Test laboratories measure the radio noise that equipment gives off, and also expose equipment to known fields. Swapping antennas partway through a sweep costs time and adds error. They need one biconical log-periodic antenna for the whole range, on a wheeled stand that one person can roll, raise and aim, and whose polarisation one person can change without tools. The stand's uprights must not conduct. Use is mostly indoors, at up to 35 °C, with occasional rain on open sites.

We expect to sell 200 a year. We are a small instrument maker with machining, sheet-metal, tube, welding, painting and electronics benches. We buy castings, mouldings, extrusions, plating, circuit boards and catalogue parts outside.

| Need | Target or limit |
|---|---|
| Frequency | 30 MHz to 3 GHz |
| Match to 50 ohm | VSWR 2.5 at most, from 80 MHz up |
| Power | 100 W continuous at 35 °C |
| Antenna size | 1.7 m across, 1.35 m long at most |
| Mass | antenna 6 kg, stand 10 kg at most |
| Height of antenna axis | 1.0 m to at least 1.5 m, both polarisations |
| Doorway, assembled | 0.9 m wide, 2.0 m high |
| Stand load | any antenna up to 15 kg |
| Handling load on antenna body | 150 N |
| Stability, any height and aim | 5° slope, with its own antenna and with 15 kg |
| Antenna let go at full height | no damage, own antenna fitted |
| Interfaces | type N socket; 22 mm antenna tubes; 1/4-20 tripod screw with the same height range |
| Factory cost | 1,500 euro; tooling 5,000 euro at most |

# The design

### What the range and the doorway fix

A half-wave dipole for 3 GHz is 50 mm long. One for 30 MHz would be 5 m, far over the 1.7 m limit, so the low end needs a broad, short element. I split the range near 160 MHz, where a half wave is 940 mm. Dipoles work above that, a bow-tie below.

With the axis at 1.0 m, a 1.7 m bow-tie standing upright would clear the floor by only 150 mm. I make it 1,504 mm, which leaves 248 mm.

The antenna hangs ahead of its mast, so the stand must resist tipping forward and sideways, yet pass a 0.9 m door.

### Choosing the layout

| Choice | Taken | Alternative, and why it loses |
|---|---|---|
| Low-frequency element | two flat tube loops, 558 mm wide | A wire cage of that diameter reaches 279 mm behind its centre. The loops stand 79 mm ahead of the mast axis, so an upright cage would need 225 mm more overhang to clear the column. |
| Dipole feed | two booms that are themselves the feed line | One boom with a separate crossed line needs 40 insulated half-dipoles and their links. |
| Height | round mast sliding in a square column | A carriage on a fixed tall mast can't lower the tripod screw. |
| Base | T, long arm under the antenna | Three equal arms that pass the door put the side tipping line 219 mm from the mast. The T puts it at 280 mm. |

The T's rear tipping line runs under the mast itself. A steel bar in the long arm, 40 × 40 × 180 mm and 2.3 kg, holds the front down.

### Dipoles and booms

Twenty dipoles shrink by a ratio of 0.852, from 940 to 45 mm. The halves of each sit on different booms and change sides at every station, which gives neighbours opposite phase. The booms are 20 mm square tube with 3 mm walls. They converge by 0.9° each to a 4 mm gap at the nose.

The coax runs inside one boom to the nose. Its shield is soldered to a brass block in that boom, its centre conductor to a block in the other. Their bosses face each other 3 mm apart, so little bare conductor is exposed.

Mass settles the hollow sections. Solid booms would add 0.9 kg and solid loops 1.2 kg, which takes an estimated 4.9 kg past the 6 kg limit.

### Joining loops, booms and tube without a short

A direct metal bridge between the booms would short the bow-tie, so the box, wedge, spacers and nose cap are acetal. Each loop is welded to an aluminium block, which a hand knob draws onto a contact post. Disc springs keep the posts seated if the plastic creeps. Crossed links join booms and posts.

Two ferrite chokes in the box keep current off the coax's shield and balance the two sides.

### Turning past the front brace

The loops' corners sweep a radius of 791 mm. With the axis at 1.0 m they reach down to 209 mm. A front brace 200 mm high would rise to 320 mm, into their way, and below 1,100 mm the operator would have to remember to draw the mounting tube forward. The braces are therefore 100 mm high and end at 220 mm. The loops pass the front one by about 18 mm with the tube home. One stop pin ends the axis's way down at 1,000 mm, and stays in while the bow-tie is fitted.

The low braces still hold the column:

- Forward, 15 kg with its tube drawn 126 mm out brings 62 N·m, more than 150 N on our own antenna does. The front brace takes 62 N·m / 115 mm = 539 N, and its foot screw bears on the arm's wall with 539 N / (6 × 4 mm²) = 22 MPa. Glass-filled PBT bears some 90 MPa.
- Backward, the stand tips before more than about 24 N·m reaches the column. The brace's insert is then pulled with 210 N, or 1.6 MPa on its bond; epoxy's hold on PBT has yet to be pull-tested.

A slit collar on the column holds the mast by one hand lever. A slit cross clamp grips mast and mounting tube, with a lever for each. A key in a wide keyway limits aim to 15° each way, which keeps the weight over the long arm.

### When the mast is let go

Mast, clamp and antenna weigh about 6.2 kg. If the guide bush could rise to the collar, they would fall 569 mm to the pin and bring 34.6 J, too much for a bought 30 J damper. Two screws in the column's sides therefore stop the bush 180 mm sooner, and the fall brings 6.2 × 9.81 × 0.389 = 23.7 J. The damper, in the mast's foot, meets the pin 15 mm before the guide bush lands.

### Materials and processes at 200 a year

The tooling limit rules out moulds for the large parts. Everything we make starts as stock.

| Pieces | Material | Process, and what it asks of the shape |
|---|---|---|
| Booms | 6063-T6 | saw, drill, tap, countersink, slot; both alike |
| Loops | 6063-T6, 15 × 1.5 tube | bend soft, weld, age; one radius, 33 mm |
| Rods, posts, apex blocks, mounting tube, flange, foot plug | 6061-T6 | turn or mill from bar |
| Box, wedge, nose cap, clamps, guide bush, top disc, blocks | acetal | mill or turn; round inside corners |
| Covers, spacers | acetal plate | rout; one thickness each |
| Braces | acetal bar | saw 45° mitres, drill, tap |
| Column, arms, mast | PBT with 30 % glass | saw, drill and tap stock sections; mill keyway and pin seat |
| Front block | S235 steel | saw, drill, tap, paint |
| Feed blocks | brass, tinned | mill, drill, tap |
| Stop pin | 304 stainless | turn |

Contact faces get a conducting conversion coat, not anodising.

Bought parts include the connectors, coax, ferrites, clips, damper, buffer, castors, levers, knobs, inserts, springs and fasteners.

### Assembly

1. Bond the inserts into the column and push in the foot plug. Add joint blocks, arms, braces, end blocks, castors and stop pin.
2. Shut the damper in the mast with the guide bush. Lower the mast, then put in the two screws that end its rise, and screw in the collar. Add cross clamp and top disc.
3. Screw the rods to the booms. Fit wedge, posts and booms to the box, then the links.
4. Solder the feed blocks to their lead in a jig, and push the lead back through its boom. Fit mounting tube and chokes, then spacers, covers and nose cap.
5. Push the tube into the clamp and fit the loops.

### Check against the brief

| Target | Verdict |
|---|---|
| 30 MHz to 3 GHz | To be tested. Gain is expected to fall above about 2.5 GHz; if it falls too far, the nose needs shorter dipoles. |
| VSWR 2.5 from 80 MHz | Missed on estimate: 3.0 at 80 MHz and 4.2 near 120 MHz. About 1.5 to 2.3 from 150 MHz to 1 GHz; higher up to be tested. |
| 100 W at 35 °C | To be tested. Chokes are estimated at 86 °C; their clips bear 100 °C. |
| Antenna size | Met: 1,504 mm across, 1,184 mm long. |
| Mass | To be weighed; estimates are 4.9 kg and 8.6 kg. |
| Axis 1.0 to 1.5 m | Met: 1,000 to 1,518 mm, with the mounting tube home. Above 1,389 mm the cross clamp is slid up the mast. |
| Doorway | Met upright on the stop pin: 756 mm over the brake pedals, 1,752 mm high. |
| 15 kg load | To be tested for slip. |
| 150 N on the body | To be tested. With the tube drawn out it bears 54 N·m / 874 mm³ = 62 MPa at the clamp. |
| 5° slope | Own antenna: estimated to tip at 7.1° at worst, to be tested. 15 kg: missed, about 3.0° on the tripod screw and 2.0° drawn 126 mm out and aimed aside. |
| Antenna let go | Missed if the mast lever is opened, to be tested if the collar lever is. In the second case the pin sees 23.7 J before friction, below the damper's 30 J. If nothing flexed, the stop within 15 mm would load tube and mast with some 389 / 15 = 26 times the weight. The tube would then bear 26 × 13 N·m / 874 mm³ = 390 MPa, past its yield near 276 MPa. How much the mast's flexing takes off must be tested; the damper may need a longer stroke. If the mast lever is opened instead, clamp and antenna drop up to 129 mm to the keyway's end, undamped: 5.1 × 9.81 × 0.129 = 6.5 J. The acetal key lands on 4.5 × 2.2 mm and yields near 650 N, so it would be crushed. A cushioned stop ring must take this fall, clamped by hand under the cross clamp and moved with it, so that the mast can still go right down. |
| Interfaces | Met: N socket, 22.2 mm clamp bore, tripod screw from 1.0 m (stop pin pulled, cross clamp slid up) to 1.54 m. |
| Rain | Not shown. The column drains, but the box needs seals and a drain hole, which the model lacks. |
| Uprights | Met: column and mast are glass-filled PBT, an insulator. |
| One person, no tools | Own antenna: hand levers, 6.2 kg to lift. With 15 kg on, some 16 kg: to be tried, and may need a lifting aid. |
| Cost | Not costed. Stock sections, no moulds and identical booms serve it. It must be priced, with any extrusion die for the PBT tubes counted as tooling. |

Weak spots still open:

- The 248 mm under the loops is 2 mm short of the 250 mm that some procedures ask. There the mast is clamped a few millimetres higher.
- At full height the mast leans about 1.5° under its own antenna: 14.3 N·m × 628 mm / (9 GPa × 39,300 mm⁴). Under 15 kg it would be about 4.5°: the mast must be stiffened, or the laboratories asked whether they accept this.
- The steel bar and the small metal parts in the stand may disturb the field, so the antenna is calibrated on its stand. What they do to other antennas must be measured.

To be done next. The model that follows has none of it yet, and all four points hold up its release:

1. The base must become a rectangle with four castors, two of them behind the mast, sized for 5° with 15 kg, within 10 kg and the door. Until then heavy loads must point straight along the long arm with their tube pushed home, and more than about 9 kg shouldn't stand on the raised tripod screw.
2. A matching network in the links must bring the VSWR down to 2.5, and has to be worked out.
3. The mast needs the cushioned stop ring under the cross clamp.
4. The box needs seals and a drain hole against rain.

design.py (build123d, millimetres) builds the pieces and their assembly, and ends with product, the parts list, where each made piece names the folder of its shop programs. Its other words: bodies: what moves as one, the first standing still; joins: how the copies of a body hold; joints: a tree, each at 0 in the pose drawn; after: joints that move first; holds_by: the pair that keeps a setting, or hand, or load; loose: taken away before the rest moves; flexible: thin and springy; stops: copies that meet at the end of a range; followers: pushed along until they touch; rolls: how it runs on the floor; cables: drawn only; order: each copy with the way it comes from, and how far; show: about six seconds of the product at work; comes_out: pulls right out; along: threaded on before the wire is fixed; carries: the load of its use; yearly: how many are made in a year; spec: the ratings, loads, sizes and flows of such a product; turn: leaves its place by turning. Part 1 of 2:

FILE: design.py
"""Hybrid bow-tie and log-periodic EMC antenna, 30 MHz to 3 GHz, on a wheeled glass-fibre mast."""
from math import cos, radians, sin, tan

from build123d import *


# Threads
PITCH = {3: 0.5, 4: 0.7, 5: 0.8, 6: 1}
CLEAR = {3: 3.4, 4: 4.5, 5: 5.5, 6: 6.6}
SUNK_HEAD = {3: 6.72, 4: 8.96}  # ISO 10642
TRIPOD_SMALL, TRIPOD_LARGE = (6.35, 25.4 / 20), (9.525, 25.4 / 16)  # tripod threads 1/4-20 and 3/8-16 UNC
N_THREAD = (15.875, 25.4 / 24)  # type N socket, 5/8-24 UNEF
INSERT_D, INSERT_HOLE = 7, 7.2  # M5 brass insert, and its hole with room for epoxy
SMA_THREAD, SMA_ENDS = (6.35, 25.4 / 36), (-7, 14)  # 1/4-36 UNS; where the cables leave jack and plug
SMA_AF, SMA_BARREL, SMA_MATED, SMA_NUT_H, WAVE_T = 7.9, 11.4, 7, 1.8, 0.5  # bulkhead jack, its panel nut, and DIN 137 wave washers
NUT_AF, NUT_H, NUT_FLANGE, NUT_RIM, WASHER_T = 10, 6, 14.2, 1.1, 1.6  # DIN 6923 flange nut and ISO 7089 washer, M6
T_SLOT_W, T_SLOT_H, NECK_W, NECK_PAST = 14.5, 2.3, 10.3, 2  # the neck holds the nut's flats, and runs on for its corners
EDGE, LEAD_IN = 0.5, 1  # chamfers of turned ends, and of ends that find their way into a bore
PLAY, TUBE_PLAY = 0.2, 0.4  # of slip fits and open clamps; of fits in or round raw square tube

# Castor, with a plate narrower than the arm
CASTOR_H, CASTOR_TRAIL, WHEEL_D, WHEEL_W, RIM_D = 70, 22, 50, 18, 34
CASTOR_PLATE, CASTOR_HOLES, CASTOR_SHEET = (70, 46), (54, 32), 1.5
FORK_GAP, RACE_D, RACE_H = 20, 40, 8.5
AXLE, PEDAL_PIVOT = (-CASTOR_TRAIL, 0, WHEEL_D / 2 - CASTOR_H), (-32, 0, -14.5)

# Base and column
TUBE, TUBE_R, ARM_WALL = 50, 5, 4
COLUMN_L, SIDE_ARM_L, FRONT_ARM_L = 740, 325, 695
COLUMN_WALL = 6  # as thick as the inserts are long
ARMS = [(0, FRONT_ARM_L), (90, SIDE_ARM_L), (-90, SIDE_ARM_L)]  # heading and length
BLOCK_PLAY = 0.8
BLOCK, BLOCK_Z = TUBE - 2 * ARM_WALL - BLOCK_PLAY, -BLOCK_PLAY / 2  # the blocks are screwed down on the arms' floors
END_BLOCK_L, BLOCK_CHAMFER, BLOCK_THREAD = 84, 1, 14
FRONT_BLOCK, FRONT_BLOCK_L = 40, 180  # steel bar: it weighs the long arm down against tipping backward
JOINT_L, JOINT_SCREW_PITCH, ARM_SCREWS_X = 50, 18, (14, 38)
BRACE_W, BRACE_H, BRACE_FLAT, BRACE_SEAT = 25, 100, 7, 28  # low enough for the loops to turn past the front one
BRACE_SCREW_Z, BRACE_BORE, BRACE_FLOOR, BRACE_FOOT_X, DRIVER_HOLE = 90, 10, 10.5, 83, 12
STOP_PIN_D, STOP_PIN_L, STOP_PIN_HOLE, STOP_PIN_DEPTH = 10, 66, 10.1, 48.5  # pushed in from the rear, into a blind seat in the front wall
RING_BORE, RING_CORD, RING_GROOVE_D, RING_GROOVE_W, RING_AT = 7.5, 1.5, 7.6, 2, 46.5  # an O-ring holds it in the rear wall
RING_MOUTH_D, RING_MOUTH_ANGLE = 11.2, 60  # a countersink leads the ring into either hole
ARM_Z, COLUMN_TOP = CASTOR_H + TUBE / 2, CASTOR_H + COLUMN_L

# Inside the column: the guide bush is a cross, and passes between the corner legs of the foot plug; the collar's are alike
SPIGOT, SPIGOT_R = TUBE - 2 * COLUMN_WALL - TUBE_PLAY, 2
BUSH_ARM, BUSH_WAY, MAST_WAY, CORNER_AT = 14, 16, 31, 13.5
BUSH_H, BUSH_R, BUSH_SCREW_Y, BUSH_BORE, BUSH_FLOOR = 10, 3.5, 11, 8, 4.5
PLUG_H, PLUG_FLOOR, BUFFER_D, BUFFER_H = 45, 5, 20, 5
DRAIN_D, DRAIN_X = 6, 14  # beside the buffer, so that rain runs out of the column
PLUG_SHIFT, SPIGOT_SHIFT = (TUBE_PLAY / 2, 0), (-TUBE_PLAY / 2, TUBE_PLAY / 2)  # up to the walls that their screws draw them against
CORNER_T = (TUBE - BUSH_WAY) / 2 - COLUMN_WALL

# A shock absorber, shut in the mast's foot by the guide bush, brakes a fall onto stop pin or buffer
DAMPER_D, DAMPER_L, DAMPER_HOLE, DAMPER_ROD_D, DAMPER_STROKE = 14, 80, 14.25, 5, 16
BUTTON_D, BUTTON_H, BUTTON_HOLE = 10, 9, 11  # the mast's weight pushes the button right into the bush, which lands before the stroke ends

# Mast, collar and cross clamp
MAST_D, RAISED = 30, 316  # the rod is bought ground to h9
LOWEST, STROKE = 1000, 540  # of the top disc
FOOT_THREAD, TOP_THREAD = 18, 22  # depths
DISC_D, DISC_T, DISC_CHAMFER = 48, 6, 1.5
DISC_HOLE, STUD_SEAT_D, STUD_SEAT_H, STUD_L = 10, 22, 3, 22
STUD_PROUD = 4.5  # tripod screw, ISO 1222
MAST_Z = CASTOR_H + PLUG_FLOOR + BUFFER_H + BUSH_H + RAISED
MAST_L = LOWEST + RAISED - DISC_T - MAST_Z
RISE_D = 5  # two screws in the column's sides end the guide bush's way up
RISE_Z = MAST_Z + STROKE - RAISED + RISE_D / 2 - CASTOR_H
COLLAR_D, COLLAR_H, COLLAR_CHAMFER, COLLAR_SLIT_Z, SLIT = 58, 80, 1, 50, 3
COLLAR_BOLT_X, COLLAR_BOLT_Z, COLLAR_SEAT_Y, COLLAR_SEAT_D = -20.5, 66, 14, 16
SPIGOT_L, COLLAR_SCREWS = 35, [(180, -26), (90, -16)]  # heading and height of two pairs of screws
ANTENNA_X, ANTENNA_Y, ANTENNA_Z = 52, 33, 1168  # middle of the box's rear face
CLAMP_W, CLAMP_H, CLAMP_Y0, CLAMP_Y1, CLAMP_R, CLAMP_BOLT_IN = 44, 32, -33, 61, 2, 9
TUBE_MOUTH = 2.5  # leads the N socket and the mounting tube in
CLAMP_NUT_AT, COLLAR_NUT_AT = 7.5, 10  # nut seats from the middle of the slits
MAST_BOLT_Y, TUBE_BOLT_Y = CLAMP_Y0 + CLAMP_BOLT_IN, CLAMP_Y1 - CLAMP_BOLT_IN
LEVER_STUD, LONG_STUD = 32, 40  # each ends between its nut and the outer face

# A key in the cross clamp runs in a wide keyway on the mast's far side, and keeps the antenna over the long arm
KEYWAY_W, KEYWAY_Y, KEYWAY_R, KEY_W, KEY_Y, KEY_RELIEF, AIM = 12, 11.5, 3, 4.5, 12.8, (5, 14), 15
CLAMP_DOWN, SAFE_HEIGHT = -3, 1000  # keyway and stop pin end the antenna's way down where its loops still turn clear of the front brace
KEYWAY_Z = ANTENNA_Z + CLAMP_DOWN - CLAMP_H / 2 - MAST_Z
PIN_DOWN = SAFE_HEIGHT - ANTENNA_Z - CLAMP_DOWN
STOP_PIN_Z = MAST_Z + PIN_DOWN - BUSH_H - STOP_PIN_D / 2 - CASTOR_H

# Balun box and mounting tube
BOX_L, BOX_W, BOX_H = 170, 84, 110
BOX_REAR, BOX_FRONT, BOX_WALL, BOX_R, COVER_T = 10, 30, 13, 8, 6
COVER_SCREWS = [(x, z * (BOX_H / 2 - 7)) for x in (7, BOX_L - 7) for z in (-1, 1)]
CROSS_SCREW_X, WEDGE_SCREW_Z = 152, 27
COVER_THREAD, TAG_THREAD, WEDGE_THREADS = 12, 5, {4: 17, 5: 11.5}  # depths
WEDGE_H, ROOM_END, ROOM_Z = 70, BOX_L - BOX_FRONT, BOX_H / 2 - BOX_WALL
CHOKE_X, CHOKE_D, CHOKE_BORE, CHOKE_L = 58, 26, 13, 28
CLIP_T, CLIP_SLIT, CLIP_SCREW_Y = 1.4, 2, 20.5  # the ferrite is 1 thicker than its clip's size, and keeps the legs apart
CLIP_LEGS_H = 2 * CLIP_T + CLIP_SLIT
JACK_WALL, JACK_HOLE = 3, 6.5  # the SMA jack is fast in the rear wall, where a slot holds its flats
MOUNT_D, MOUNT_L = 22, 220  # fits the standard 22 adapters of antenna masts
MOUNT_BORE, MOUNT_SEAT, SOCKET_THREAD_L = 14, 20.4, 10
FLANGE_D, FLANGE_T, FLANGE_BORE, HUB_D, HUB_H, FLANGE_HOLES = 60, 6, 20.5, 34, 18, 34
WELD_BEVEL, BEAD_D, BEAD_H = 3, 32, 2  # the close hub takes the bending; the weld's bead stands in a recess of the box
RELIEF_R, RELIEF_IN = 3, 2  # corners of the square sockets

# Booms and dipoles
BOOM, BOOM_ANGLE = 20, 0.9
BOOM_WALL, BOOM_START, BOOM_END, FEED_GAP = 3, 100, 942.5, 4
BOOM_SCREWS_X, BOOM_SCREW_Z, LINK_TAG_X, FEED_X = (110, 130), 3.5, 104, 937  # the screws leave the coax a lane of 8.5 x 8
COAX_LANE = (-4.8, -4.8)
FEED_L, FEED_T, FEED_H, FEED_SCREW_X, FEED_THREAD = 16, 6, 12, 930, 6.5  # the feed blocks lie against the booms' inner walls
FEED_BOSS_D, FEED_BOSS_H, CUP_D, CUP_DEPTH = 6, 3.5, 5, 2.5  # their bosses face each other through these walls, 3 apart
SHIELD_HOLE, CORE_HOLE = 3.7, 1.1  # for RG-402: shield 3.58, centre conductor 0.92
FEED_Y = BOOM / 2 - BOOM_WALL
TAU, FIRST_X, FIRST_GAP, FIRST_TIP, ROD_Y = 0.852, 220, 109, 470, 4
ROD_D = [10] * 6 + [8] * 5 + [6] * 7 + [5] * 2
ROD_X = [round(FIRST_X + FIRST_GAP * (1 - TAU**n) / (1 - TAU), 1) for n in range(len(ROD_D))]
ROD_L = [round(2 * FIRST_TIP * TAU**n - BOOM) / 2 for n in range(len(ROD_D))]
ROD_SCREW = [(4, 30) if d > 6 else (3, 25) for d in ROD_D]
ROD_TIP_FLAT = 2
TAG_T, TAG_W, TAG_EYE = 0.3, 3, (4.5, 0, 6)  # solder tag
SPACER_T, SPACER_R, REAR_SPACER_X, FRONT_SPACER_X = 5, 5.5, (274, 291), 700
NOSE_X, NOSE_L, NOSE_W, NOSE_H, NOSE_R = 926, 22, 52, 30, 1
NOSE_FLOOR = 2.5

# Bow-tie
SPAN, LOOP_W, LOOP_D, LOOP_ANGLE, LOOP_X, LEG_Y = 1504, 558, 15, 21.5, 27, 29.5
LOOP_WALL = 1.5
LOOP_R = 33  # a tighter corner would crack the tube
APEX_T, APEX_W, APEX_H, APEX_CHAMFER, KNOB_SEAT_D, KNOB_SINK = 30, 80, 28, 4, 15, 3
APEX_SINK, LEG_DEPTH, VENT_D, KNOB_STUD = 2, 23, 3, 30
POST_IN, POST_THREAD, GROOVE_GAP = 5, 13, 0.3  # the apex block seats on its post, clear of the groove's floor
POST_T, POST_W, POST_H, POST_D, POST_HOLE, POST_SCREW_Y = 18, 64, 8, 16, 16.25, 20
SLEEVE_D, SLEEVE_L, POST_WASHER_D, POST_WASHER_T, POST_BORE = 8, 5, 12, 1, 18.5  # the posts' screws tighten on metal sleeves in the wall
SPRING_D, SPRING_BORE, SPRING_T, SPRING_FREE, SPRING_FITTED = 16, 8.2, 0.6, 1.05, 0.7  # a disc spring round each sleeve draws the post against the wall
SHIM_D, SHIM_BORE, SHIM_T = 18, 12, 0.5  # spreads the spring's force on the acetal
POST_LAND = SLEEVE_L - SPRING_FITTED - SHIM_T
APEX_Z = BOX_H / 2 - APEX_SINK
GROOVE_Z, BOSS_H = APEX_Z - GROOVE_GAP, APEX_Z + POST_IN - ROOM_Z
LOOP_Z = APEX_Z + APEX_H - LEG_DEPTH
LOOP_H = (SPAN - LOOP_D) / 2 - LOOP_Z
CORNER_Y = (LOOP_W - LOOP_D) / 2 - LOOP_R + LOOP_R * tan(radians(90 + LOOP_ANGLE) / 2)  # where leg and top would meet
KNEE_Z = LOOP_H - (CORNER_Y - LEG_Y) / tan(radians(LOOP_ANGLE))  # below it the legs are parallel, to enter the apex block

X, Y, Z = Vector(1, 0, 0), Vector(0, 1, 0), Vector(0, 0, 1)
UP, DOWN = (Align.CENTER, Align.CENTER, Align.MIN), (Align.CENTER, Align.CENTER, Align.MAX)
AHEAD = (Align.MIN, Align.CENTER, Align.CENTER)
SIDES = (-1, 1)


def facing(normal, *points):
    """Places on a face, with z out of the face."""
    return [Plane(point, z_dir=normal).location for point in points]


def on_wall(heading, *holes):
    """Places on one of the column's outer faces, given across it and upward."""
    return [Rot(0, 0, heading) * seat for seat in facing(X, *[(TUBE / 2, y, z) for y, z in holes])]


def boom_y(x):
    """From the antenna's axis to the middle of a boom."""
    return (FEED_GAP + BOOM) / 2 + (BOOM_END - x) * tan(radians(BOOM_ANGLE))


def rod_side(n):
    return 1 if n % 2 == 0 else -1


NEAR_BOOM = Pos(0, -boom_y(0)) * Rot(0, 0, BOOM_ANGLE)
HALVES = [Rot(0, 0, 0), Rot(180, 0, 0)]  # the antenna's second half is the first, turned about its axis


def spacer_holes(near, far):
    """Over the near and the far boom's threads, measured from the first."""
    points = [(half * NEAR_BOOM * Pos(x, ROD_Y)).position for half, places in zip(HALVES, (near, far)) for x in places]
    return [(point.X - near[0], point.Y) for point in points]


REAR_SPACER_HOLES = spacer_holes(REAR_SPACER_X, REAR_SPACER_X[:1])
FRONT_SPACER_HOLES = spacer_holes([FRONT_SPACER_X], [FRONT_SPACER_X])
BOOM_SPACER_HOLES = {1: (*REAR_SPACER_X, FRONT_SPACER_X), -1: (REAR_SPACER_X[0], FRONT_SPACER_X)}
FLANGE_SCREWS = [(y * FLANGE_HOLES / 2, z * FLANGE_HOLES / 2) for y in SIDES for z in SIDES]
CASTOR_BOLTS = [(x * CASTOR_HOLES[0] / 2, y * CASTOR_HOLES[1] / 2) for x in SIDES for y in SIDES]
JOINT_SCREWS = [(side * CORNER_AT, (row + side / 2) * JOINT_SCREW_PITCH / 2) for side in SIDES for row in SIDES]  # staggered, to pass the next arm's
JOINT_SEATS = [seat for heading, _ in ARMS for seat in on_wall(heading, *[(y, TUBE / 2 + BLOCK_Z + z) for y, z in JOINT_SCREWS])]
INSERT_SEATS = [on_wall(heading, (0, TUBE + BRACE_SCREW_Z))[0] for heading, _ in ARMS]
RISE_SEATS = [on_wall(side * 90, (0, RISE_Z))[0] for side in SIDES]
COLLAR_SEATS = [on_wall(heading, (side * CORNER_AT, z))[0] for heading, z in COLLAR_SCREWS for side in SIDES]
BEHIND_WALL = Pos(0, 0, -COLUMN_WALL)
BUSH_SCREWS = [(0, side * BUSH_SCREW_Y) for side in SIDES]
KEY_RELIEFS = [(side * KEY_RELIEF[0], KEY_RELIEF[1]) for side in SIDES]
COLLAR_NUT = Plane((COLLAR_BOLT_X, COLLAR_NUT_AT, COLLAR_BOLT_Z), -X, Y)
CLAMP_NUTS = [Plane((CLAMP_NUT_AT, MAST_BOLT_Y, 0), -Y, X), Plane((0, TUBE_BOLT_Y, -CLAMP_NUT_AT), Y, -Z)]
JACK_SEAT = Plane((BOX_REAR - JACK_WALL, 0, 0), Z, X)
BOX_SOCKET_Y = boom_y(BOX_L - BOX_FRONT / 2)
BOX_SOCKET_W = BOOM + TUBE_PLAY + boom_y(ROOM_END) - boom_y(BOX_L)
NOSE_SOCKET_W = 2 * boom_y(NOSE_X) + BOOM + PLAY / 2  # the booms' tips spring to suit
WEDGE_SEATS = [NEAR_BOOM * seat for seat in facing(-Y, *[(x, BOOM / 2, BOOM_SCREW_Z) for x in BOOM_SCREWS_X])]
NOSE_SEAT = Pos(-NOSE_X, 0) * NEAR_BOOM * facing(-Y, (FEED_X, boom_y(FEED_X) - NOSE_W / 2, 0))[0]


def bore(d, depth):
    Cylinder(d / 2, depth, align=DOWN, mode=Mode.SUBTRACT)


def tapped(d, depth, pitch=None):
    """A blind thread, and the tap drill's run-out beyond it."""
    pitch = pitch or PITCH[d]
    bore(d, depth)
    bore(round(d - pitch, 1), depth + 3 * pitch)


def countersunk(d, depth):
    bore(CLEAR[d], depth)
    Cone(CLEAR[d] / 2, SUNK_HEAD[d] / 2, (SUNK_HEAD[d] - CLEAR[d]) / 2, align=DOWN, mode=Mode.SUBTRACT)


def socket_outline(width):
    """Takes square tube: a cutter's round corners are moved out of its way."""
    with BuildSketch() as outline:
        Rectangle(width, BOOM + TUBE_PLAY)
        with GridLocations(width - 2 * RELIEF_IN, BOOM + TUBE_PLAY - 2 * RELIEF_IN, 2, 2):
            Circle(RELIEF_R)
    return outline.sketch


def corner_legs(shift):
    """What is left of a plug in the column beside the ways of mast and guide bush."""
    with BuildSketch() as legs:
        with Locations(shift):
            RectangleRounded(SPIGOT, SPIGOT, SPIGOT_R)
        Circle(MAST_WAY / 2, mode=Mode.SUBTRACT)
        Rectangle(TUBE, BUSH_WAY, mode=Mode.SUBTRACT)
        Rectangle(BUSH_WAY, TUBE, mode=Mode.SUBTRACT)
    return legs.sketch


def bush_outline():
    with BuildSketch() as cross:
        Rectangle(SPIGOT, BUSH_ARM)
        Rectangle(BUSH_ARM, SPIGOT)
        fillet(cross.vertices().sort_by_distance((0, 0, 0))[:4], BUSH_R)
    return cross.sketch


def keyed_bore():
    with BuildSketch() as outline:
        Circle((MAST_D + PLAY) / 2)
        with Locations((0, KEY_Y)):
            Rectangle(KEY_W, MAST_D, align=(Align.CENTER, Align.MIN), mode=Mode.SUBTRACT)
    return outline.sketch


def keyway_outline():
    """Along the mast, and out past its top."""
    with BuildSketch() as outline, Locations((KEYWAY_Z, 0)):
        RectangleRounded(MAST_L + KEYWAY_W - KEYWAY_Z, KEYWAY_W, KEYWAY_R, align=(Align.MIN, Align.CENTER))
    return outline.sketch


def nut_slot(seat):
    """A T-slot that a flange nut slides into along the seat's x, and the bolt's hole."""
    with BuildPart() as slot:
        for width, height, past in (T_SLOT_W, T_SLOT_H, 0), (NECK_W, CLAMP_H / 2, NECK_PAST):
            with BuildSketch():
                SlotCenterPoint((NUT_AF, 0), (-past, 0), width)
            extrude(amount=height)
        Cylinder(CLEAR[6] / 2, CLAMP_W, align=DOWN)
    return seat.location * slot.part


# ---- Stand

def make_column():
    with BuildPart() as column:
        with BuildSketch():
            RectangleRounded(TUBE, TUBE, TUBE_R)
            Rectangle(TUBE - 2 * COLUMN_WALL, TUBE - 2 * COLUMN_WALL, mode=Mode.SUBTRACT)
        extrude(amount=COLUMN_L)
        with Locations(JOINT_SEATS):
            bore(CLEAR[5], COLUMN_WALL)
        with Locations(INSERT_SEATS):
            bore(INSERT_HOLE, COLUMN_WALL)
        with Locations((0, 0, COLUMN_L)), Locations(COLLAR_SEATS):
            bore(CLEAR[4], COLUMN_WALL)
        with Locations(RISE_SEATS):
            bore(RISE_D, COLUMN_WALL)
        with Locations(on_wall(180, (0, STOP_PIN_Z))):
            CounterSinkHole(STOP_PIN_HOLE / 2, RING_MOUTH_D / 2, STOP_PIN_DEPTH, RING_MOUTH_ANGLE)
    return column.part


def make_foot_plug():
    """Ties the three arms together through the column's walls, and carries the mast's buffer."""
    with BuildPart() as plug:
        with BuildSketch(), Locations(PLUG_SHIFT):
            RectangleRounded(SPIGOT, SPIGOT, SPIGOT_R)
        extrude(amount=PLUG_FLOOR)
        extrude(corner_legs(PLUG_SHIFT), PLUG_H, Z)
        with Locations(JOINT_SEATS), Locations(BEHIND_WALL):
            bore(5, CORNER_T)
        with Locations((DRAIN_X, 0, PLUG_FLOOR)):
            bore(DRAIN_D, PLUG_FLOOR)
    return plug.part


def make_stop_pin():
    with BuildPart() as pin:
        Cylinder(STOP_PIN_D / 2, STOP_PIN_L, align=UP)
        chamfer(pin.edges().filter_by(GeomType.CIRCLE), LEAD_IN)
        with BuildSketch(Plane.XY.offset(RING_AT)):
            Circle(STOP_PIN_D)
            Circle(RING_GROOVE_D / 2, mode=Mode.SUBTRACT)
        extrude(amount=RING_GROOVE_W / 2, both=True, mode=Mode.SUBTRACT)
    return pin.part

def make_arm(length):
    with BuildPart() as arm:
        with BuildSketch(Plane.YZ):
            RectangleRounded(TUBE, TUBE, TUBE_R)
            RectangleRounded(TUBE - 2 * ARM_WALL, TUBE - 2 * ARM_WALL, TUBE_R - ARM_WALL, mode=Mode.SUBTRACT)
        extrude(amount=length)
        with Locations(facing(-Z, *[(x, 0, -TUBE / 2) for x in ARM_SCREWS_X])):
            bore(CLEAR[6], ARM_WALL)
        with Locations(facing(-Z, *[(x, y, -TUBE / 2) for x, y in castor_holes(length)])):
            bore(CLEAR[5], ARM_WALL)
        with Locations(facing(-Z, (BRACE_FOOT_X, 0, -TUBE / 2))):
            bore(CLEAR[6], TUBE)
            bore(DRIVER_HOLE, ARM_WALL)
    return arm.part


def make_block(length, d, threads):
    with BuildPart() as block:
        Box(length, BLOCK, BLOCK, align=AHEAD)
        chamfer(block.edges().filter_by(Axis.Z, reverse=True), BLOCK_CHAMFER)
        with Locations(facing(-Z, *[(x, y, -BLOCK / 2) for x, y in threads])):
            tapped(d, BLOCK_THREAD)
    return block.part


def castor_holes(length):
    return [(length - END_BLOCK_L / 2 + x, y) for x, y in CASTOR_BOLTS]


def make_end_block():
    return make_block(END_BLOCK_L, 5, castor_holes(END_BLOCK_L))


def make_front_block():
    with BuildPart() as block:
        with BuildSketch(Plane.YZ):
            RectangleRounded(FRONT_BLOCK, FRONT_BLOCK, BLOCK_CHAMFER)
        extrude(amount=FRONT_BLOCK_L)
        with Locations(facing(-Z, *[(x, y, -FRONT_BLOCK / 2) for x, y in castor_holes(FRONT_BLOCK_L)])):
            tapped(5, BLOCK_THREAD)
    return block.part

def make_joint_block():
    with BuildPart() as block:
        add(make_block(JOINT_L, 6, [(x, 0) for x in ARM_SCREWS_X]))
        with Locations(facing(X, *[(JOINT_L, y, z) for y, z in JOINT_SCREWS])):
            bore(CLEAR[5], JOINT_L)
    return block.part


def make_brace():
    with BuildPart() as brace:
        with BuildSketch(Plane.XZ):
            inner = BRACE_H - BRACE_SEAT
            Polygon((0, inner), (inner, 0), (BRACE_H + BRACE_FLAT, 0), (BRACE_FLAT, BRACE_H), (0, BRACE_H), align=None)
        extrude(amount=BRACE_W / 2, both=True)
        with Locations(facing(X, (BRACE_FLOOR, 0, BRACE_SCREW_Z))):
            bore(CLEAR[5], BRACE_FLOOR)
            Cylinder(BRACE_BORE / 2, BRACE_SEAT, align=UP, mode=Mode.SUBTRACT)
        with Locations(facing(-Z, (BRACE_FOOT_X, 0, 0))):
            tapped(6, BLOCK_THREAD)
    return brace.part


def make_mast():
    with BuildPart() as mast:
        Cylinder(MAST_D / 2, MAST_L, align=UP)
        with BuildSketch(Plane((0, KEYWAY_Y, 0), Z, Y)):
            add(keyway_outline())
        extrude(amount=MAST_D / 2, mode=Mode.SUBTRACT)
        with Locations(facing(-Z, *BUSH_SCREWS)):
            tapped(4, FOOT_THREAD)
        with Locations(facing(-Z, (0, 0, 0))):
            bore(DAMPER_HOLE, DAMPER_L)
        with Locations((0, 0, MAST_L)):
            tapped(TRIPOD_LARGE[0], TOP_THREAD, TRIPOD_LARGE[1])
    return mast.part


def make_guide_bush():
    with BuildPart() as bush:
        extrude(bush_outline(), BUSH_H, -Z)
        chamfer(bush.edges().filter_by(Axis.Z, reverse=True), LEAD_IN)
        with Locations(facing(-Z, *[(x, y, -BUSH_H) for x, y in BUSH_SCREWS])):
            CounterBoreHole(CLEAR[4] / 2, BUSH_BORE / 2, BUSH_H - BUSH_FLOOR)
        Hole(BUTTON_HOLE / 2)
    return bush.part


def make_top_disc():
    with BuildPart() as disc:
        Cylinder(DISC_D / 2, DISC_T, align=UP)
        chamfer(disc.edges().group_by(Axis.Z)[0], DISC_CHAMFER)
        with Locations((0, 0, DISC_T)):
            CounterBoreHole(DISC_HOLE / 2, STUD_SEAT_D / 2, STUD_SEAT_H)
    return disc.part


def make_collar():
    with BuildPart() as collar:
        Cylinder(COLLAR_D / 2, COLLAR_H, align=UP)
        chamfer(collar.edges().group_by(Axis.Z)[-1], COLLAR_CHAMFER)
        Hole((MAST_D + PLAY) / 2)
        extrude(corner_legs(SPIGOT_SHIFT), SPIGOT_L, -Z)
        for z, d in (-SPIGOT_L, MAST_WAY), (0, MAST_D + PLAY):
            with Locations((0, 0, z)):
                Cone(d / 2 + EDGE, d / 2, EDGE, align=UP, mode=Mode.SUBTRACT)
        with Locations((0, -SLIT / 2, COLLAR_SLIT_Z)):  # two slits free the jaw
            Box(COLLAR_D, COLLAR_D, SLIT, align=(Align.CENTER, Align.MIN, Align.CENTER), mode=Mode.SUBTRACT)
        with Locations((-COLLAR_D / 2, 0, COLLAR_SLIT_Z)):
            Box(COLLAR_D, SLIT, COLLAR_H, align=UP, mode=Mode.SUBTRACT)
        with Locations(facing(-Y, (COLLAR_BOLT_X, -COLLAR_SEAT_Y, COLLAR_BOLT_Z))):
            Cylinder(COLLAR_SEAT_D / 2, COLLAR_D, align=UP, mode=Mode.SUBTRACT)
        add(nut_slot(COLLAR_NUT), mode=Mode.SUBTRACT)
        with Locations(COLLAR_SEATS), Locations(BEHIND_WALL):
            bore(4, CORNER_T)
    return collar.part


def make_cross_clamp():
    with BuildPart() as clamp:
        with Locations((0, (CLAMP_Y0 + CLAMP_Y1) / 2)):
            Box(CLAMP_W, CLAMP_Y1 - CLAMP_Y0, CLAMP_H)
        fillet(clamp.edges().filter_by(Axis.Z), CLAMP_R)
        with BuildSketch():
            add(keyed_bore())
            with Locations(KEY_RELIEFS):
                Circle(RELIEF_R)
        extrude(amount=CLAMP_H, both=True, mode=Mode.SUBTRACT)
        with Locations(facing(X, (CLAMP_W / 2, ANTENNA_Y, 0))):
            CounterSinkHole((MOUNT_D + PLAY) / 2, (MOUNT_D + PLAY) / 2 + TUBE_MOUTH, counter_sink_angle=90)
        with Locations((0, CLAMP_Y0 / 2)):
            Box(SLIT, -CLAMP_Y0, CLAMP_H, mode=Mode.SUBTRACT)
        with Locations((0, (ANTENNA_Y + CLAMP_Y1) / 2)):
            Box(CLAMP_W, CLAMP_Y1 - ANTENNA_Y, SLIT, mode=Mode.SUBTRACT)
        add([nut_slot(seat) for seat in CLAMP_NUTS], mode=Mode.SUBTRACT)
    return clamp.part


# ---- Antenna

def make_box():
    with BuildPart() as box:
        Box(BOX_L, BOX_W, BOX_H, align=AHEAD)
        with BuildSketch(Plane.XZ), Locations(((BOX_REAR + ROOM_END) / 2, 0)):
            RectangleRounded(ROOM_END - BOX_REAR, 2 * ROOM_Z, BOX_R)
        extrude(amount=BOX_W, both=True, mode=Mode.SUBTRACT)
        with BuildSketch(Plane.YZ.offset(BOX_L)), GridLocations(2 * BOX_SOCKET_Y, 0, 2, 1):
            add(socket_outline(BOX_SOCKET_W))
        extrude(amount=-BOX_FRONT, mode=Mode.SUBTRACT)
        for side in SIDES:
            top, face = side * GROOVE_Z, side * BOX_W / 2
            with Locations(Pos(LOOP_X, 0, top) * Rot(90 - 90 * side, 0, 0)):  # a groove keeps the apex block from turning
                Box(APEX_T + PLAY, BOX_W, BOX_H / 2 - GROOVE_Z, align=UP, mode=Mode.SUBTRACT)
                bore(POST_HOLE, BOX_WALL)
                with GridLocations(0, 2 * POST_SCREW_Y, 1, 2):
                    bore(SLEEVE_D + PLAY, BOX_WALL)
                    bore(POST_BORE, GROOVE_Z - ROOM_Z - POST_LAND)
            with Locations(facing(side * Y, *[(x, face, z) for x, z in COVER_SCREWS])):
                tapped(4, COVER_THREAD)
            with Locations(facing(side * Y, (CROSS_SCREW_X, face, 0))):
                bore(4, BOX_W / 2 - BOX_SOCKET_Y)
            with Locations(facing(X, (BOX_L, 0, side * WEDGE_SCREW_Z))):
                countersunk(4, BOX_FRONT)
        with Locations(facing(-X, (0, 0, 0))):
            bore(JACK_HOLE, BOX_REAR)
            bore(BEAD_D, BEAD_H)
        with BuildSketch(JACK_SEAT):
            SlotOverall(MOUNT_BORE, SMA_AF + PLAY)
        extrude(amount=-BOX_REAR, mode=Mode.SUBTRACT)
        with Locations(facing(-X, *[(0, y, z) for y, z in FLANGE_SCREWS])):
            bore(5, BOX_REAR)
        with Locations(HALVES), Locations((CHOKE_X, CLIP_SCREW_Y, -ROOM_Z)):
            bore(5, BOX_WALL)
    return box.part


def make_cover():
    with BuildPart() as cover:
        Box(BOX_L, BOX_H, COVER_T, align=(Align.MIN, Align.CENTER, Align.MIN))
        with Locations([(x, y, COVER_T) for x, y in [*COVER_SCREWS, (CROSS_SCREW_X, 0)]]):
            countersunk(4, COVER_T)
    return cover.part


def make_wedge():
    """Insulates the booms' rear ends from each other and sets their angle."""
    with BuildPart() as wedge:
        with BuildSketch():
            rear, front = (boom_y(x) - BOOM / 2 / cos(radians(BOOM_ANGLE)) for x in (BOOM_START, ROOM_END))
            Polygon((BOOM_START, -rear), (ROOM_END, -front), (ROOM_END, front), (BOOM_START, rear), align=None)
        extrude(amount=WEDGE_H / 2, both=True)
        with Locations(facing(X, *[(ROOM_END, 0, side * WEDGE_SCREW_Z) for side in SIDES])):
            tapped(4, WEDGE_THREADS[4])
        with Locations(HALVES), Locations(WEDGE_SEATS):
            tapped(5, WEDGE_THREADS[5])
    return wedge.part


def make_boom():
    with BuildPart() as boom:
        with BuildSketch(Plane.YZ.offset(BOOM_START)):
            Rectangle(BOOM, BOOM)
            Rectangle(BOOM - 2 * BOOM_WALL, BOOM - 2 * BOOM_WALL, mode=Mode.SUBTRACT)
        extrude(amount=BOOM_END - BOOM_START)
        for n, x in enumerate(ROD_X):
            with Locations(facing(-rod_side(n) * Z, (x, ROD_Y, -rod_side(n) * BOOM / 2))):
                countersunk(ROD_SCREW[n][0], BOOM)
        for side, places in BOOM_SPACER_HOLES.items():
            with Locations(facing(side * Z, *[(x, ROD_Y, side * BOOM / 2) for x in places])):
                bore(3, BOOM_WALL)
        with Locations(facing(-Z, (LINK_TAG_X, 0, -BOOM / 2))):
            bore(3, BOOM_WALL)
        with Locations(facing(-Y, *[(x, -BOOM / 2, BOOM_SCREW_Z) for x in BOOM_SCREWS_X])):
            bore(CLEAR[5], BOOM)
        for x, d in (CROSS_SCREW_X, CLEAR[5]), (FEED_X, 3):  # these screws end in the outer wall
            with Locations(facing(-Y, (x, -BOOM / 2, 0))):
                bore(d, BOOM_WALL)
        with Locations((FEED_SCREW_X, ROD_Y, BOOM / 2)):
            countersunk(3, BOOM_WALL)
        with BuildSketch(Plane((BOOM_END, FEED_Y, 0), -X, Y)):
            SlotCenterPoint((0, 0), (BOOM_END - FEED_X, 0), FEED_BOSS_D + TUBE_PLAY)
        extrude(amount=BOOM_WALL, mode=Mode.SUBTRACT)
    return boom.part


def make_feed_block(hole):
    """The coax's shield, or its centre conductor, is soldered into the hole."""
    with BuildPart() as block:
        with Locations((BOOM_END, FEED_Y, BOOM / 2 - BOOM_WALL)):
            Box(FEED_L, FEED_T, FEED_H, align=Align.MAX)
        with Locations(facing(Y, (FEED_X, FEED_Y, 0))):
            Cylinder(FEED_BOSS_D / 2, FEED_BOSS_H, align=UP)
        with Locations(facing(-Y, (FEED_X, FEED_Y - FEED_T, 0))):
            CounterBoreHole(hole / 2, CUP_D / 2, CUP_DEPTH)
        with Locations((FEED_SCREW_X, ROD_Y, BOOM / 2 - BOOM_WALL)):
            tapped(3, FEED_THREAD)
    return block.part


def rod_thread(n):
    return ROD_SCREW[n][1] - BOOM + 1.5


def make_rod(n):
    """One half of dipole n, counted from 0 at the longest."""
    with BuildPart() as rod:
        Cylinder(ROD_D[n] / 2, ROD_L[n], align=UP)
        fillet(rod.edges().group_by(Axis.Z)[-1], (ROD_D[n] - ROD_TIP_FLAT) / 2)
        with Locations(facing(-Z, (0, 0, 0))):
            tapped(ROD_SCREW[n][0], rod_thread(n))
    return rod.part


def make_spacer(holes):
    with BuildPart() as spacer:
        with BuildSketch():
            if len(holes) == 2:
                SlotCenterPoint((holes[0][0], 0), holes[0], 2 * SPACER_R)
            else:
                Polygon(*holes, align=None)
                offset(amount=SPACER_R)
        extrude(amount=SPACER_T)
        with Locations([(x, y, SPACER_T) for x, y in holes]):
            countersunk(3, SPACER_T)
    return spacer.part


def make_nose_cap():
    with BuildPart() as cap:
        Box(NOSE_L, NOSE_W, NOSE_H, align=AHEAD)
        fillet(cap.edges().filter_by(Axis.X), NOSE_R)
        with BuildSketch(Plane.YZ):
            add(socket_outline(NOSE_SOCKET_W))
        extrude(amount=NOSE_L - NOSE_FLOOR, mode=Mode.SUBTRACT)
        with Locations(HALVES), Locations(NOSE_SEAT):
            countersunk(3, 5)
            Cylinder(SUNK_HEAD[3] / 2, 1, align=UP, mode=Mode.SUBTRACT)
    return cap.part


def make_loop():
    with BuildPart() as loop:
        with BuildLine(Plane.YZ) as path:
            half = [(LEG_Y, 0), (LEG_Y, KNEE_Z), (CORNER_Y, LOOP_H)]
            FilletPolyline(*half, *[(-y, z) for y, z in reversed(half)], radius=LOOP_R)
        with BuildSketch(Plane((0, LEG_Y, 0))):
            Circle(LOOP_D / 2)
            Circle(LOOP_D / 2 - LOOP_WALL, mode=Mode.SUBTRACT)
        sweep(path=path.wire())
    return loop.part


def make_apex_block():
    with BuildPart() as block:
        Box(APEX_T, APEX_W, APEX_H, align=UP)
        chamfer(block.edges().filter_by(Axis.Z), APEX_CHAMFER)
        with Locations((0, 0, APEX_H)):
            CounterBoreHole(CLEAR[6] / 2, KNOB_SEAT_D / 2, KNOB_SINK)
            with GridLocations(0, 2 * LEG_Y, 1, 2):
                CounterBoreHole(VENT_D / 2, (LOOP_D + PLAY) / 2, LEG_DEPTH)
        with Locations(facing(-Z, (0, 0, 0))):
            bore(POST_HOLE, POST_IN)
    return block.part


def make_post():
    """Carries the knob's thread and the loop's current through the box's wall."""
    with BuildPart() as post:
        Box(POST_T, POST_W, POST_H, align=DOWN)
        Cylinder(POST_D / 2, BOSS_H, align=UP)
        with Locations((0, 0, BOSS_H)):
            tapped(6, POST_THREAD)
        with GridLocations(0, 2 * POST_SCREW_Y, 1, 2):
            Hole(2)
        with Locations(facing(Y, (0, POST_W / 2, -POST_H / 2))):
            tapped(3, TAG_THREAD)
    return post.part


def make_mounting_tube():
    with BuildPart() as tube:
        Cylinder(MOUNT_SEAT / 2, FLANGE_T + HUB_H, align=UP)
        with Locations((0, 0, FLANGE_T + HUB_H)):
            Cylinder(MOUNT_D / 2, MOUNT_L - FLANGE_T - HUB_H, align=UP)
        chamfer(tube.edges().group_by(Axis.Z)[0] + tube.edges().group_by(Axis.Z)[-1], EDGE)
        Hole(MOUNT_BORE / 2)
        with Locations((0, 0, MOUNT_L)):
            tapped(N_THREAD[0], SOCKET_THREAD_L + 2, N_THREAD[1])
    return tube.part


def make_flange():
    with BuildPart() as flange:
        Cylinder(FLANGE_D / 2, FLANGE_T, align=UP)
        Cylinder(HUB_D / 2, FLANGE_T + HUB_H, align=UP)
        with Locations(facing(-Z, (0, 0, 0))):
            CounterSinkHole(FLANGE_BORE / 2, FLANGE_BORE / 2 + WELD_BEVEL, counter_sink_angle=90)
        with Locations(FLANGE_SCREWS):
            Hole(CLEAR[5] / 2)
    return flange.part


# ---- Bought parts

def make_screw(standard, d, length):
    with BuildPart() as screw:
        Cylinder(d / 2, length, align=DOWN)
        if standard == "ISO10642":
            Cone(d / 2, SUNK_HEAD[d] / 2, (SUNK_HEAD[d] - d) / 2, align=DOWN)
        elif standard == "ISO4017":
            with BuildSketch():
                RegularPolygon(0.8 * d, 6, major_radius=False)
            extrude(amount=0.7 * d)
        elif standard == "ISO4762":
            Cylinder(0.75 * d + 0.5, d, align=UP)
        else:
            Cylinder({3: 2.85, 4: 3.8, 6: 5.25}[d], 0.55 * d, align=UP)
            fillet(screw.edges().group_by(Axis.Z)[-1], 0.45 * d)
        if standard != "ISO4017":
            with BuildSketch(screw.faces().sort_by(Axis.Z)[-1]):
                RegularPolygon(d / 3, 6, major_radius=False)
            extrude(amount=-0.35 * d, mode=Mode.SUBTRACT)
    return screw.part


def make_ring(outside, inside, height, align=UP):
    with BuildPart() as ring:
        Cylinder(outside / 2, height, align=align)
        Hole(inside / 2)
    return ring.part

def make_disc_spring():
    """At its free height: the washer above presses it down to the sleeve's end."""
    with BuildPart() as spring:
        with BuildSketch(Plane.XZ):
            Polygon((SPRING_D / 2, 0), (SPRING_D / 2, SPRING_T), (SPRING_BORE / 2, SPRING_FREE), (SPRING_BORE / 2, SPRING_FREE - SPRING_T), align=None)
        revolve(axis=Axis.Z)
    return spring.part


def make_nut():
    with BuildPart() as nut:
        with BuildSketch():
            RegularPolygon(NUT_AF / 2, 6, major_radius=False)
        extrude(amount=NUT_H)
        Cylinder(NUT_FLANGE / 2, NUT_RIM, align=UP)
        with Locations((0, 0, NUT_RIM)):
            Cone(NUT_FLANGE / 2, NUT_AF / 2, 0.9, align=UP)
        Hole(3)
    return nut.part


def make_lever(stud):
    with BuildPart() as lever:
        for x, z, w, h in (0, 14, 4.3, 3.5), (13.5, 17.2, 3.8, 3), (29, 24, 4.5, 3), (45, 27.2, 4.8, 2.8):
            with BuildSketch(Plane((x, 0, z), Y, X)):
                Ellipse(w, h)
        loft()
        with Locations((0, 0, 4)):
            Cone(7, 6.2, 16, align=UP)
        Cylinder(5, 4, align=UP)
        Cylinder(3, stud, align=DOWN)
    return lever.part


def make_knob():
    with BuildPart() as knob:
        with BuildSketch(Plane.XY.offset(10)) as star:
            Circle(16)
            with PolarLocations(18, 7):
                Circle(4.8, mode=Mode.SUBTRACT)
            fillet(star.vertices(), 2)
        extrude(amount=11)
        with Locations((0, 0, -8)):
            Sphere(29, mode=Mode.INTERSECT)
        Cylinder(6, 10, align=UP)
        Cylinder(3, KNOB_STUD, align=DOWN)
    return knob.part


def make_tripod_stud():
    with BuildPart() as stud:
        with BuildSketch():
            RegularPolygon(6.5, 6, major_radius=False)
        extrude(amount=STUD_SEAT_H)
        Cylinder(TRIPOD_SMALL[0] / 2, STUD_SEAT_H + STUD_PROUD, align=UP)
        Cylinder(TRIPOD_LARGE[0] / 2, STUD_L, align=DOWN)
    return stud.part

def make_n_socket():
    with BuildPart() as socket:
        with BuildSketch():
            RegularPolygon(9.5, 6, major_radius=False)
        extrude(amount=3)
        Cylinder(N_THREAD[0] / 2, SOCKET_THREAD_L, align=DOWN)
        Cylinder(N_THREAD[0] / 2, 15, align=UP)
        with Locations((0, 0, 15)):
            bore(8.1, 9)
        Cylinder(1.5, 11, align=UP)  # centre contact
        Cylinder(2.5, SOCKET_THREAD_L + 6, align=DOWN)  # solder sleeve for the coax
    return socket.part


def make_sma_jack():
    with BuildPart() as jack:
        with BuildSketch():
            RegularPolygon(SMA_AF / 2, 6, major_radius=False)
        extrude(amount=-3)
        Cylinder(2.3, -SMA_ENDS[0], align=DOWN)
        Cylinder(SMA_THREAD[0] / 2, SMA_BARREL, align=UP)
    return jack.part


def make_jack_nut():
    with BuildPart() as nut:
        with BuildSketch():
            RegularPolygon(SMA_AF / 2, 6, major_radius=False)
        extrude(amount=SMA_NUT_H)
        Hole(SMA_THREAD[0] / 2)
    return nut.part


def make_sma_plug():
    with BuildPart() as plug:
        with BuildSketch(Plane.XY.offset(2)):
            RegularPolygon(4, 6, major_radius=False)
        extrude(amount=8)
        Cylinder(2.3, SMA_ENDS[1], align=UP)
        Cylinder(SMA_THREAD[0] / 2, SMA_MATED, align=UP, mode=Mode.SUBTRACT)
    return plug.part


def make_o_ring():
    with BuildPart() as ring:
        Torus((RING_BORE + RING_CORD) / 2, RING_CORD / 2)
    return ring.part


def make_buffer():
    with BuildPart() as buffer:
        Cone(0.42 * BUFFER_D, BUFFER_D / 2, BUFFER_H, align=DOWN)
    return buffer.part


def make_damper():
    with BuildPart() as damper:
        Cylinder(DAMPER_D / 2, DAMPER_L, align=UP)
        with Locations(facing(-Z, (0, 0, 0))):
            bore(DAMPER_ROD_D + PLAY, 3 * DAMPER_STROKE)
    return damper.part


def make_damper_rod():
    with BuildPart() as rod:
        Cylinder(DAMPER_ROD_D / 2, 2 * DAMPER_STROKE)
        with Locations((0, 0, -DAMPER_STROKE)):
            Cylinder(BUTTON_D / 2, BUTTON_H, align=DOWN)
    return rod.part


def make_dust_cap():
    with BuildPart() as cap:
        Cylinder(9, 13, align=UP)
        fillet(cap.edges().group_by(Axis.Z)[-1], 2)
        Cylinder(0.97 * N_THREAD[0] / 2, 12, align=UP, mode=Mode.SUBTRACT)  # stretches over the thread
    return cap.part


def make_solder_tag():
    with BuildPart() as tag:
        Cylinder(2.75, TAG_T, align=UP)
        Box(TAG_EYE[0], TAG_W, TAG_T, align=(Align.MIN, Align.CENTER, Align.MIN))
        Hole(1.6)
        with Locations((TAG_EYE[0], 0)):
            Box(TAG_T, TAG_W, TAG_EYE[2] + 1.6, align=UP)
        with Locations(facing(X, TAG_EYE)):
            Hole(0.7, 1)
    return tag.part


def make_p_clip():
    with BuildPart() as clip:
        with BuildSketch(Plane.YZ):
            Rectangle(CLIP_SCREW_Y + 6, CLIP_LEGS_H, align=Align.MIN)
            with Locations((0, CHOKE_D / 2 + CLIP_T)):
                Circle(CHOKE_D / 2 + CLIP_T)
                Circle(CHOKE_D / 2, mode=Mode.SUBTRACT)
            with Locations((0, CLIP_T)):
                Rectangle(CLIP_SCREW_Y + 6, CLIP_SLIT, align=Align.MIN, mode=Mode.SUBTRACT)
        extrude(amount=6, both=True)
        with Locations((0, CLIP_SCREW_Y)):
            Hole(2.65)
    return clip.part


def make_castor_plate():
    with BuildPart() as plate:
        with BuildSketch():
            RectangleRounded(*CASTOR_PLATE, 5)
            with Locations(CASTOR_BOLTS):
                Circle(CLEAR[5] / 2, mode=Mode.SUBTRACT)
        extrude(amount=-CASTOR_SHEET)
        Cylinder(RACE_D / 2 - 2, RACE_H / 2 + CASTOR_SHEET - PLAY, align=DOWN)
        Cylinder(4, RACE_H + 2 * CASTOR_SHEET + PLAY, align=DOWN)  # king pin, riveted under the fork
        with Locations((0, 0, -RACE_H - 2 * CASTOR_SHEET - PLAY)):
            Cylinder(6, 1.5, align=DOWN)
    return plate.part


def make_castor_fork():
    crown = -CASTOR_SHEET - RACE_H
    with BuildPart() as fork:
        with BuildSketch(Plane.XZ):
            with Locations((AXLE[0], AXLE[2])):
                Circle(7)
            with Locations((PEDAL_PIVOT[0], PEDAL_PIVOT[2])):
                Circle(4.5)
            with Locations((0, crown - RACE_H / 2)):
                Rectangle(RACE_D, RACE_H)
            make_hull()
        extrude(amount=FORK_GAP / 2 + CASTOR_SHEET, both=True)
        with Locations((0, 0, crown - CASTOR_SHEET), (-RACE_D / 2 - CASTOR_H, 0, 0)):
            Box(2 * CASTOR_H, FORK_GAP, CASTOR_H, align=DOWN, mode=Mode.SUBTRACT)
        with Locations((0, 0, crown)):
            Cone(RACE_D / 2, RACE_D / 2 - 2, RACE_H / 2, align=UP)
            Hole(4.1, RACE_H / 2)
        with Locations(facing(Y, AXLE)):
            Cylinder(3, FORK_GAP + 11)
        with Locations(facing(Y, PEDAL_PIVOT)):
            Cylinder(2.5, FORK_GAP + 2 * CASTOR_SHEET)
        for side in SIDES:  # the axle's head and nut
            with BuildSketch(Plane(Vector(AXLE) + Y * side * (FORK_GAP / 2 + CASTOR_SHEET), X, side * Y)):
                RegularPolygon(NUT_AF / 2, 6, major_radius=False)
            extrude(amount=3.5)
    return fork.part


def make_castor_wheel():
    with BuildPart() as wheel:
        Cylinder(RIM_D / 2, WHEEL_W - 1)
        with Locations((0, 0, WHEEL_W / 2), (0, 0, -WHEEL_W / 2)):
            Cylinder(RIM_D / 2 - 3, 8, mode=Mode.SUBTRACT)
        Cylinder(7, FORK_GAP - 2 * PLAY)
        Hole(3.1)
    return wheel.part


def make_castor_tyre():
    with BuildPart() as tyre:
        Cylinder(WHEEL_D / 2, WHEEL_W)
        fillet(tyre.edges().filter_by(GeomType.CIRCLE), 4)
        Hole(RIM_D / 2)
    return tyre.part


def make_castor_pedal():
    with BuildPart() as pedal:
        with BuildSketch(Plane.XZ):
            Polygon((0, 3.5), (-14, 2), (-38, -4), (-38, -6), (-22, -5), (-22, -15), (-19, -15), (-14, -4), (0, -3.5), align=None)
            Circle(4)
            Circle(2.6, mode=Mode.SUBTRACT)
        extrude(amount=FORK_GAP / 2 - 2 * PLAY, both=True)
    return pedal.part


# ---- Places

ANTENNA = Pos(ANTENNA_X, ANTENNA_Y, ANTENNA_Z)
HALF = [ANTENNA * half for half in HALVES]
BOOMS = [half * NEAR_BOOM for half in HALF]
MOUNT = ANTENNA * Rot(0, -90, 0)
COLUMN, COLLAR, MAST, CLAMP = Pos(0, 0, CASTOR_H), Pos(0, 0, COLUMN_TOP), Pos(0, 0, MAST_Z), Pos(0, 0, ANTENNA_Z)
ROOTS = [Rot(0, 0, heading) * Pos(TUBE / 2, 0, ARM_Z) for heading, _ in ARMS]
BLOCKS = [root * Pos(0, 0, BLOCK_Z) for root in ROOTS]
JOINT_HEADS = facing(X, *[(JOINT_L, y, z) for y, z in JOINT_SCREWS])
STOP_PIN = COLUMN * facing(-X, (STOP_PIN_DEPTH - TUBE / 2, 0, STOP_PIN_Z))[0]
PLATES = [root * Pos(length - END_BLOCK_L / 2, 0, -TUBE / 2) for root, (_, length) in zip(ROOTS, ARMS)]
FORKS = [Pos(plate.position) * Rot(0, 0, 90) for plate in PLATES]
LEVER_SEATS = [  # collar, mast bore, tube bore; x is the way that the handle points
    COLLAR * Plane((COLLAR_BOLT_X, -COLLAR_SEAT_Y, COLLAR_BOLT_Z), -Z, -Y).location,
    CLAMP * Plane((-CLAMP_W / 2, MAST_BOLT_Y, 0), -Z, -X).location,
    CLAMP * Plane((0, TUBE_BOLT_Y, CLAMP_H / 2), -X, Z).location,
]
NUT_SEATS = [COLLAR * COLLAR_NUT.location, *[CLAMP * seat.location for seat in CLAMP_NUTS]]
BOOM_TAGS = [boom * Plane((LINK_TAG_X, 0, -BOOM / 2), -X, -Z).location for boom in BOOMS]
POST_TAGS = [half * Plane((LOOP_X, POST_W / 2, ROOM_Z - POST_H / 2), X, Y).location for half in HALF]
POST_SLEEVES = [half * Pos(LOOP_X, side * POST_SCREW_Y, ROOM_Z) for half in HALF for side in SIDES]
SMA_JACK = ANTENNA * JACK_SEAT.location
SMA_PLUG = SMA_JACK * Pos(0, 0, SMA_BARREL - SMA_MATED)
REAR_SPACERS, FRONT_SPACERS = ([half * Pos(x, 0, BOOM / 2) for half in HALF] for x in (REAR_SPACER_X[0], FRONT_SPACER_X))
SPACER_SEATS = [Pos(at + x, y, BOOM / 2 + SPACER_T)
                for at, holes in ((REAR_SPACER_X[0], REAR_SPACER_HOLES), (FRONT_SPACER_X, FRONT_SPACER_HOLES)) for x, y in holes]
TAGS = BOOM_TAGS + POST_TAGS
COVERS = [half * Pos(0, -BOX_W / 2) * Rot(90, 0, 0) for half in HALF]
CLIPS = [half * Pos(CHOKE_X, 0, -ROOM_Z) for half in HALF]
CHOKE_Z = CHOKE_D / 2 + CLIP_T - ROOM_Z

SCREWS = {  # those in metal go in with thread locker, as the N socket does
    "Joint screw": ("ISO4762", 5, 65), "Arm screw": ("ISO7380", 6, 16), "Brace screw": ("ISO4762", 5, 16), "Castor bolt": ("ISO4017", 5, 16),
    "Rise screw": ("ISO4762", RISE_D, 10), "Bush screw": ("ISO4762", 4, 20), "Collar screw": ("ISO7380", 4, 14), "Box screw": ("ISO4762", 5, 16), "Post screw": ("ISO4762", 4, 12),
    "Long screw": ("ISO10642", 4, 45), "Boom screw": ("ISO4762", 5, 30), "Cover screw": ("ISO10642", 4, 16), "Spacer screw": ("ISO10642", 3, 8),
    "Cross screw": ("ISO10642", 4, 16), "Feed screw": ("ISO10642", 3, 8), "Nose screw": ("ISO10642", 3, 8), "Tag screw": ("ISO7380", 3, 4),
    "Rod screw M4": ("ISO10642", *ROD_SCREW[0]), "Rod screw M3": ("ISO10642", *ROD_SCREW[-1]),
}


def rod_places(n, z):
    return [boom * facing(z * rod_side(n) * Z, (ROD_X[n], ROD_Y, z * rod_side(n) * BOOM / 2))[0] for boom in BOOMS]


def placed(piece, frames, places=(Pos(),)):
    return [frame * place * piece for frame in frames for place in places]


def rods(n):
    return placed(make_rod(n), rod_places(n, 1))


def screws(name, frames, places=(Pos(),)):
    return placed(make_screw(*SCREWS[name]), frames, places)


def rod_screws(d):
    return screws(f"Rod screw M{d}", [place for n, screw in enumerate(ROD_SCREW) if screw[0] == d for place in rod_places(n, -1)])


if __name__ == "__main__":
    assembly = Compound(children=[
        COLUMN * make_column(),  # Column-1
        *placed(make_ring(INSERT_D, 5, COLUMN_WALL, DOWN), [COLUMN], INSERT_SEATS),  # Insert
        COLUMN * make_foot_plug(),  # Foot plug-1
        COLUMN * facing(-Z, (0, 0, PLUG_FLOOR))[0] * make_buffer(),  # Buffer-1
        STOP_PIN * make_stop_pin(),  # Stop pin-1
        STOP_PIN * Pos(0, 0, RING_AT) * make_o_ring(),  # O-ring-1
        *placed(make_joint_block(), BLOCKS),  # Joint block
        *placed(make_ring(10, 5.3, 1), BLOCKS, JOINT_HEADS),  # Joint washer
        *screws("Joint screw", BLOCKS, [head * Pos(0, 0, 1) for head in JOINT_HEADS]),  # Joint screw
        ROOTS[0] * make_arm(FRONT_ARM_L),  # Front arm-1
        *placed(make_arm(SIDE_ARM_L), ROOTS[1:]),  # Side arm
        *screws("Arm screw", ROOTS, facing(-Z, *[(x, 0, -TUBE / 2) for x in ARM_SCREWS_X], (BRACE_FOOT_X, 0, TUBE / 2 - ARM_WALL))),  # Arm screw
        *placed(make_brace(), ROOTS, [Pos(0, 0, TUBE / 2)]),  # Brace
        *screws("Brace screw", ROOTS, facing(X, (BRACE_FLOOR, 0, TUBE / 2 + BRACE_SCREW_Z))),  # Brace screw
        ROOTS[0] * Pos(FRONT_ARM_L - FRONT_BLOCK_L, 0, (FRONT_BLOCK - TUBE) / 2 + ARM_WALL) * make_front_block(),  # Front block-1
        *placed(make_end_block(), BLOCKS[1:], [Pos(SIDE_ARM_L - END_BLOCK_L, 0)]),  # End block
        *placed(make_castor_plate(), PLATES),  # Castor plate
        *placed(make_castor_fork(), FORKS),  # Castor fork
        *placed(make_castor_wheel(), FORKS, facing(Y, AXLE)),  # Castor wheel
        *placed(make_castor_tyre(), FORKS, facing(Y, AXLE)),  # Castor tyre
        *placed(make_castor_pedal(), FORKS, [Pos(PEDAL_PIVOT)]),  # Castor pedal
        *screws("Castor bolt", PLATES, facing(-Z, *[(x, y, -CASTOR_SHEET) for x, y in CASTOR_BOLTS])),  # Castor bolt
        COLLAR * make_collar(),  # Collar-1
        *screws("Collar screw", [COLLAR], COLLAR_SEATS),  # Collar screw
        *placed(make_ring(10, 5.3, 1), [COLUMN], RISE_SEATS),  # Rise washer
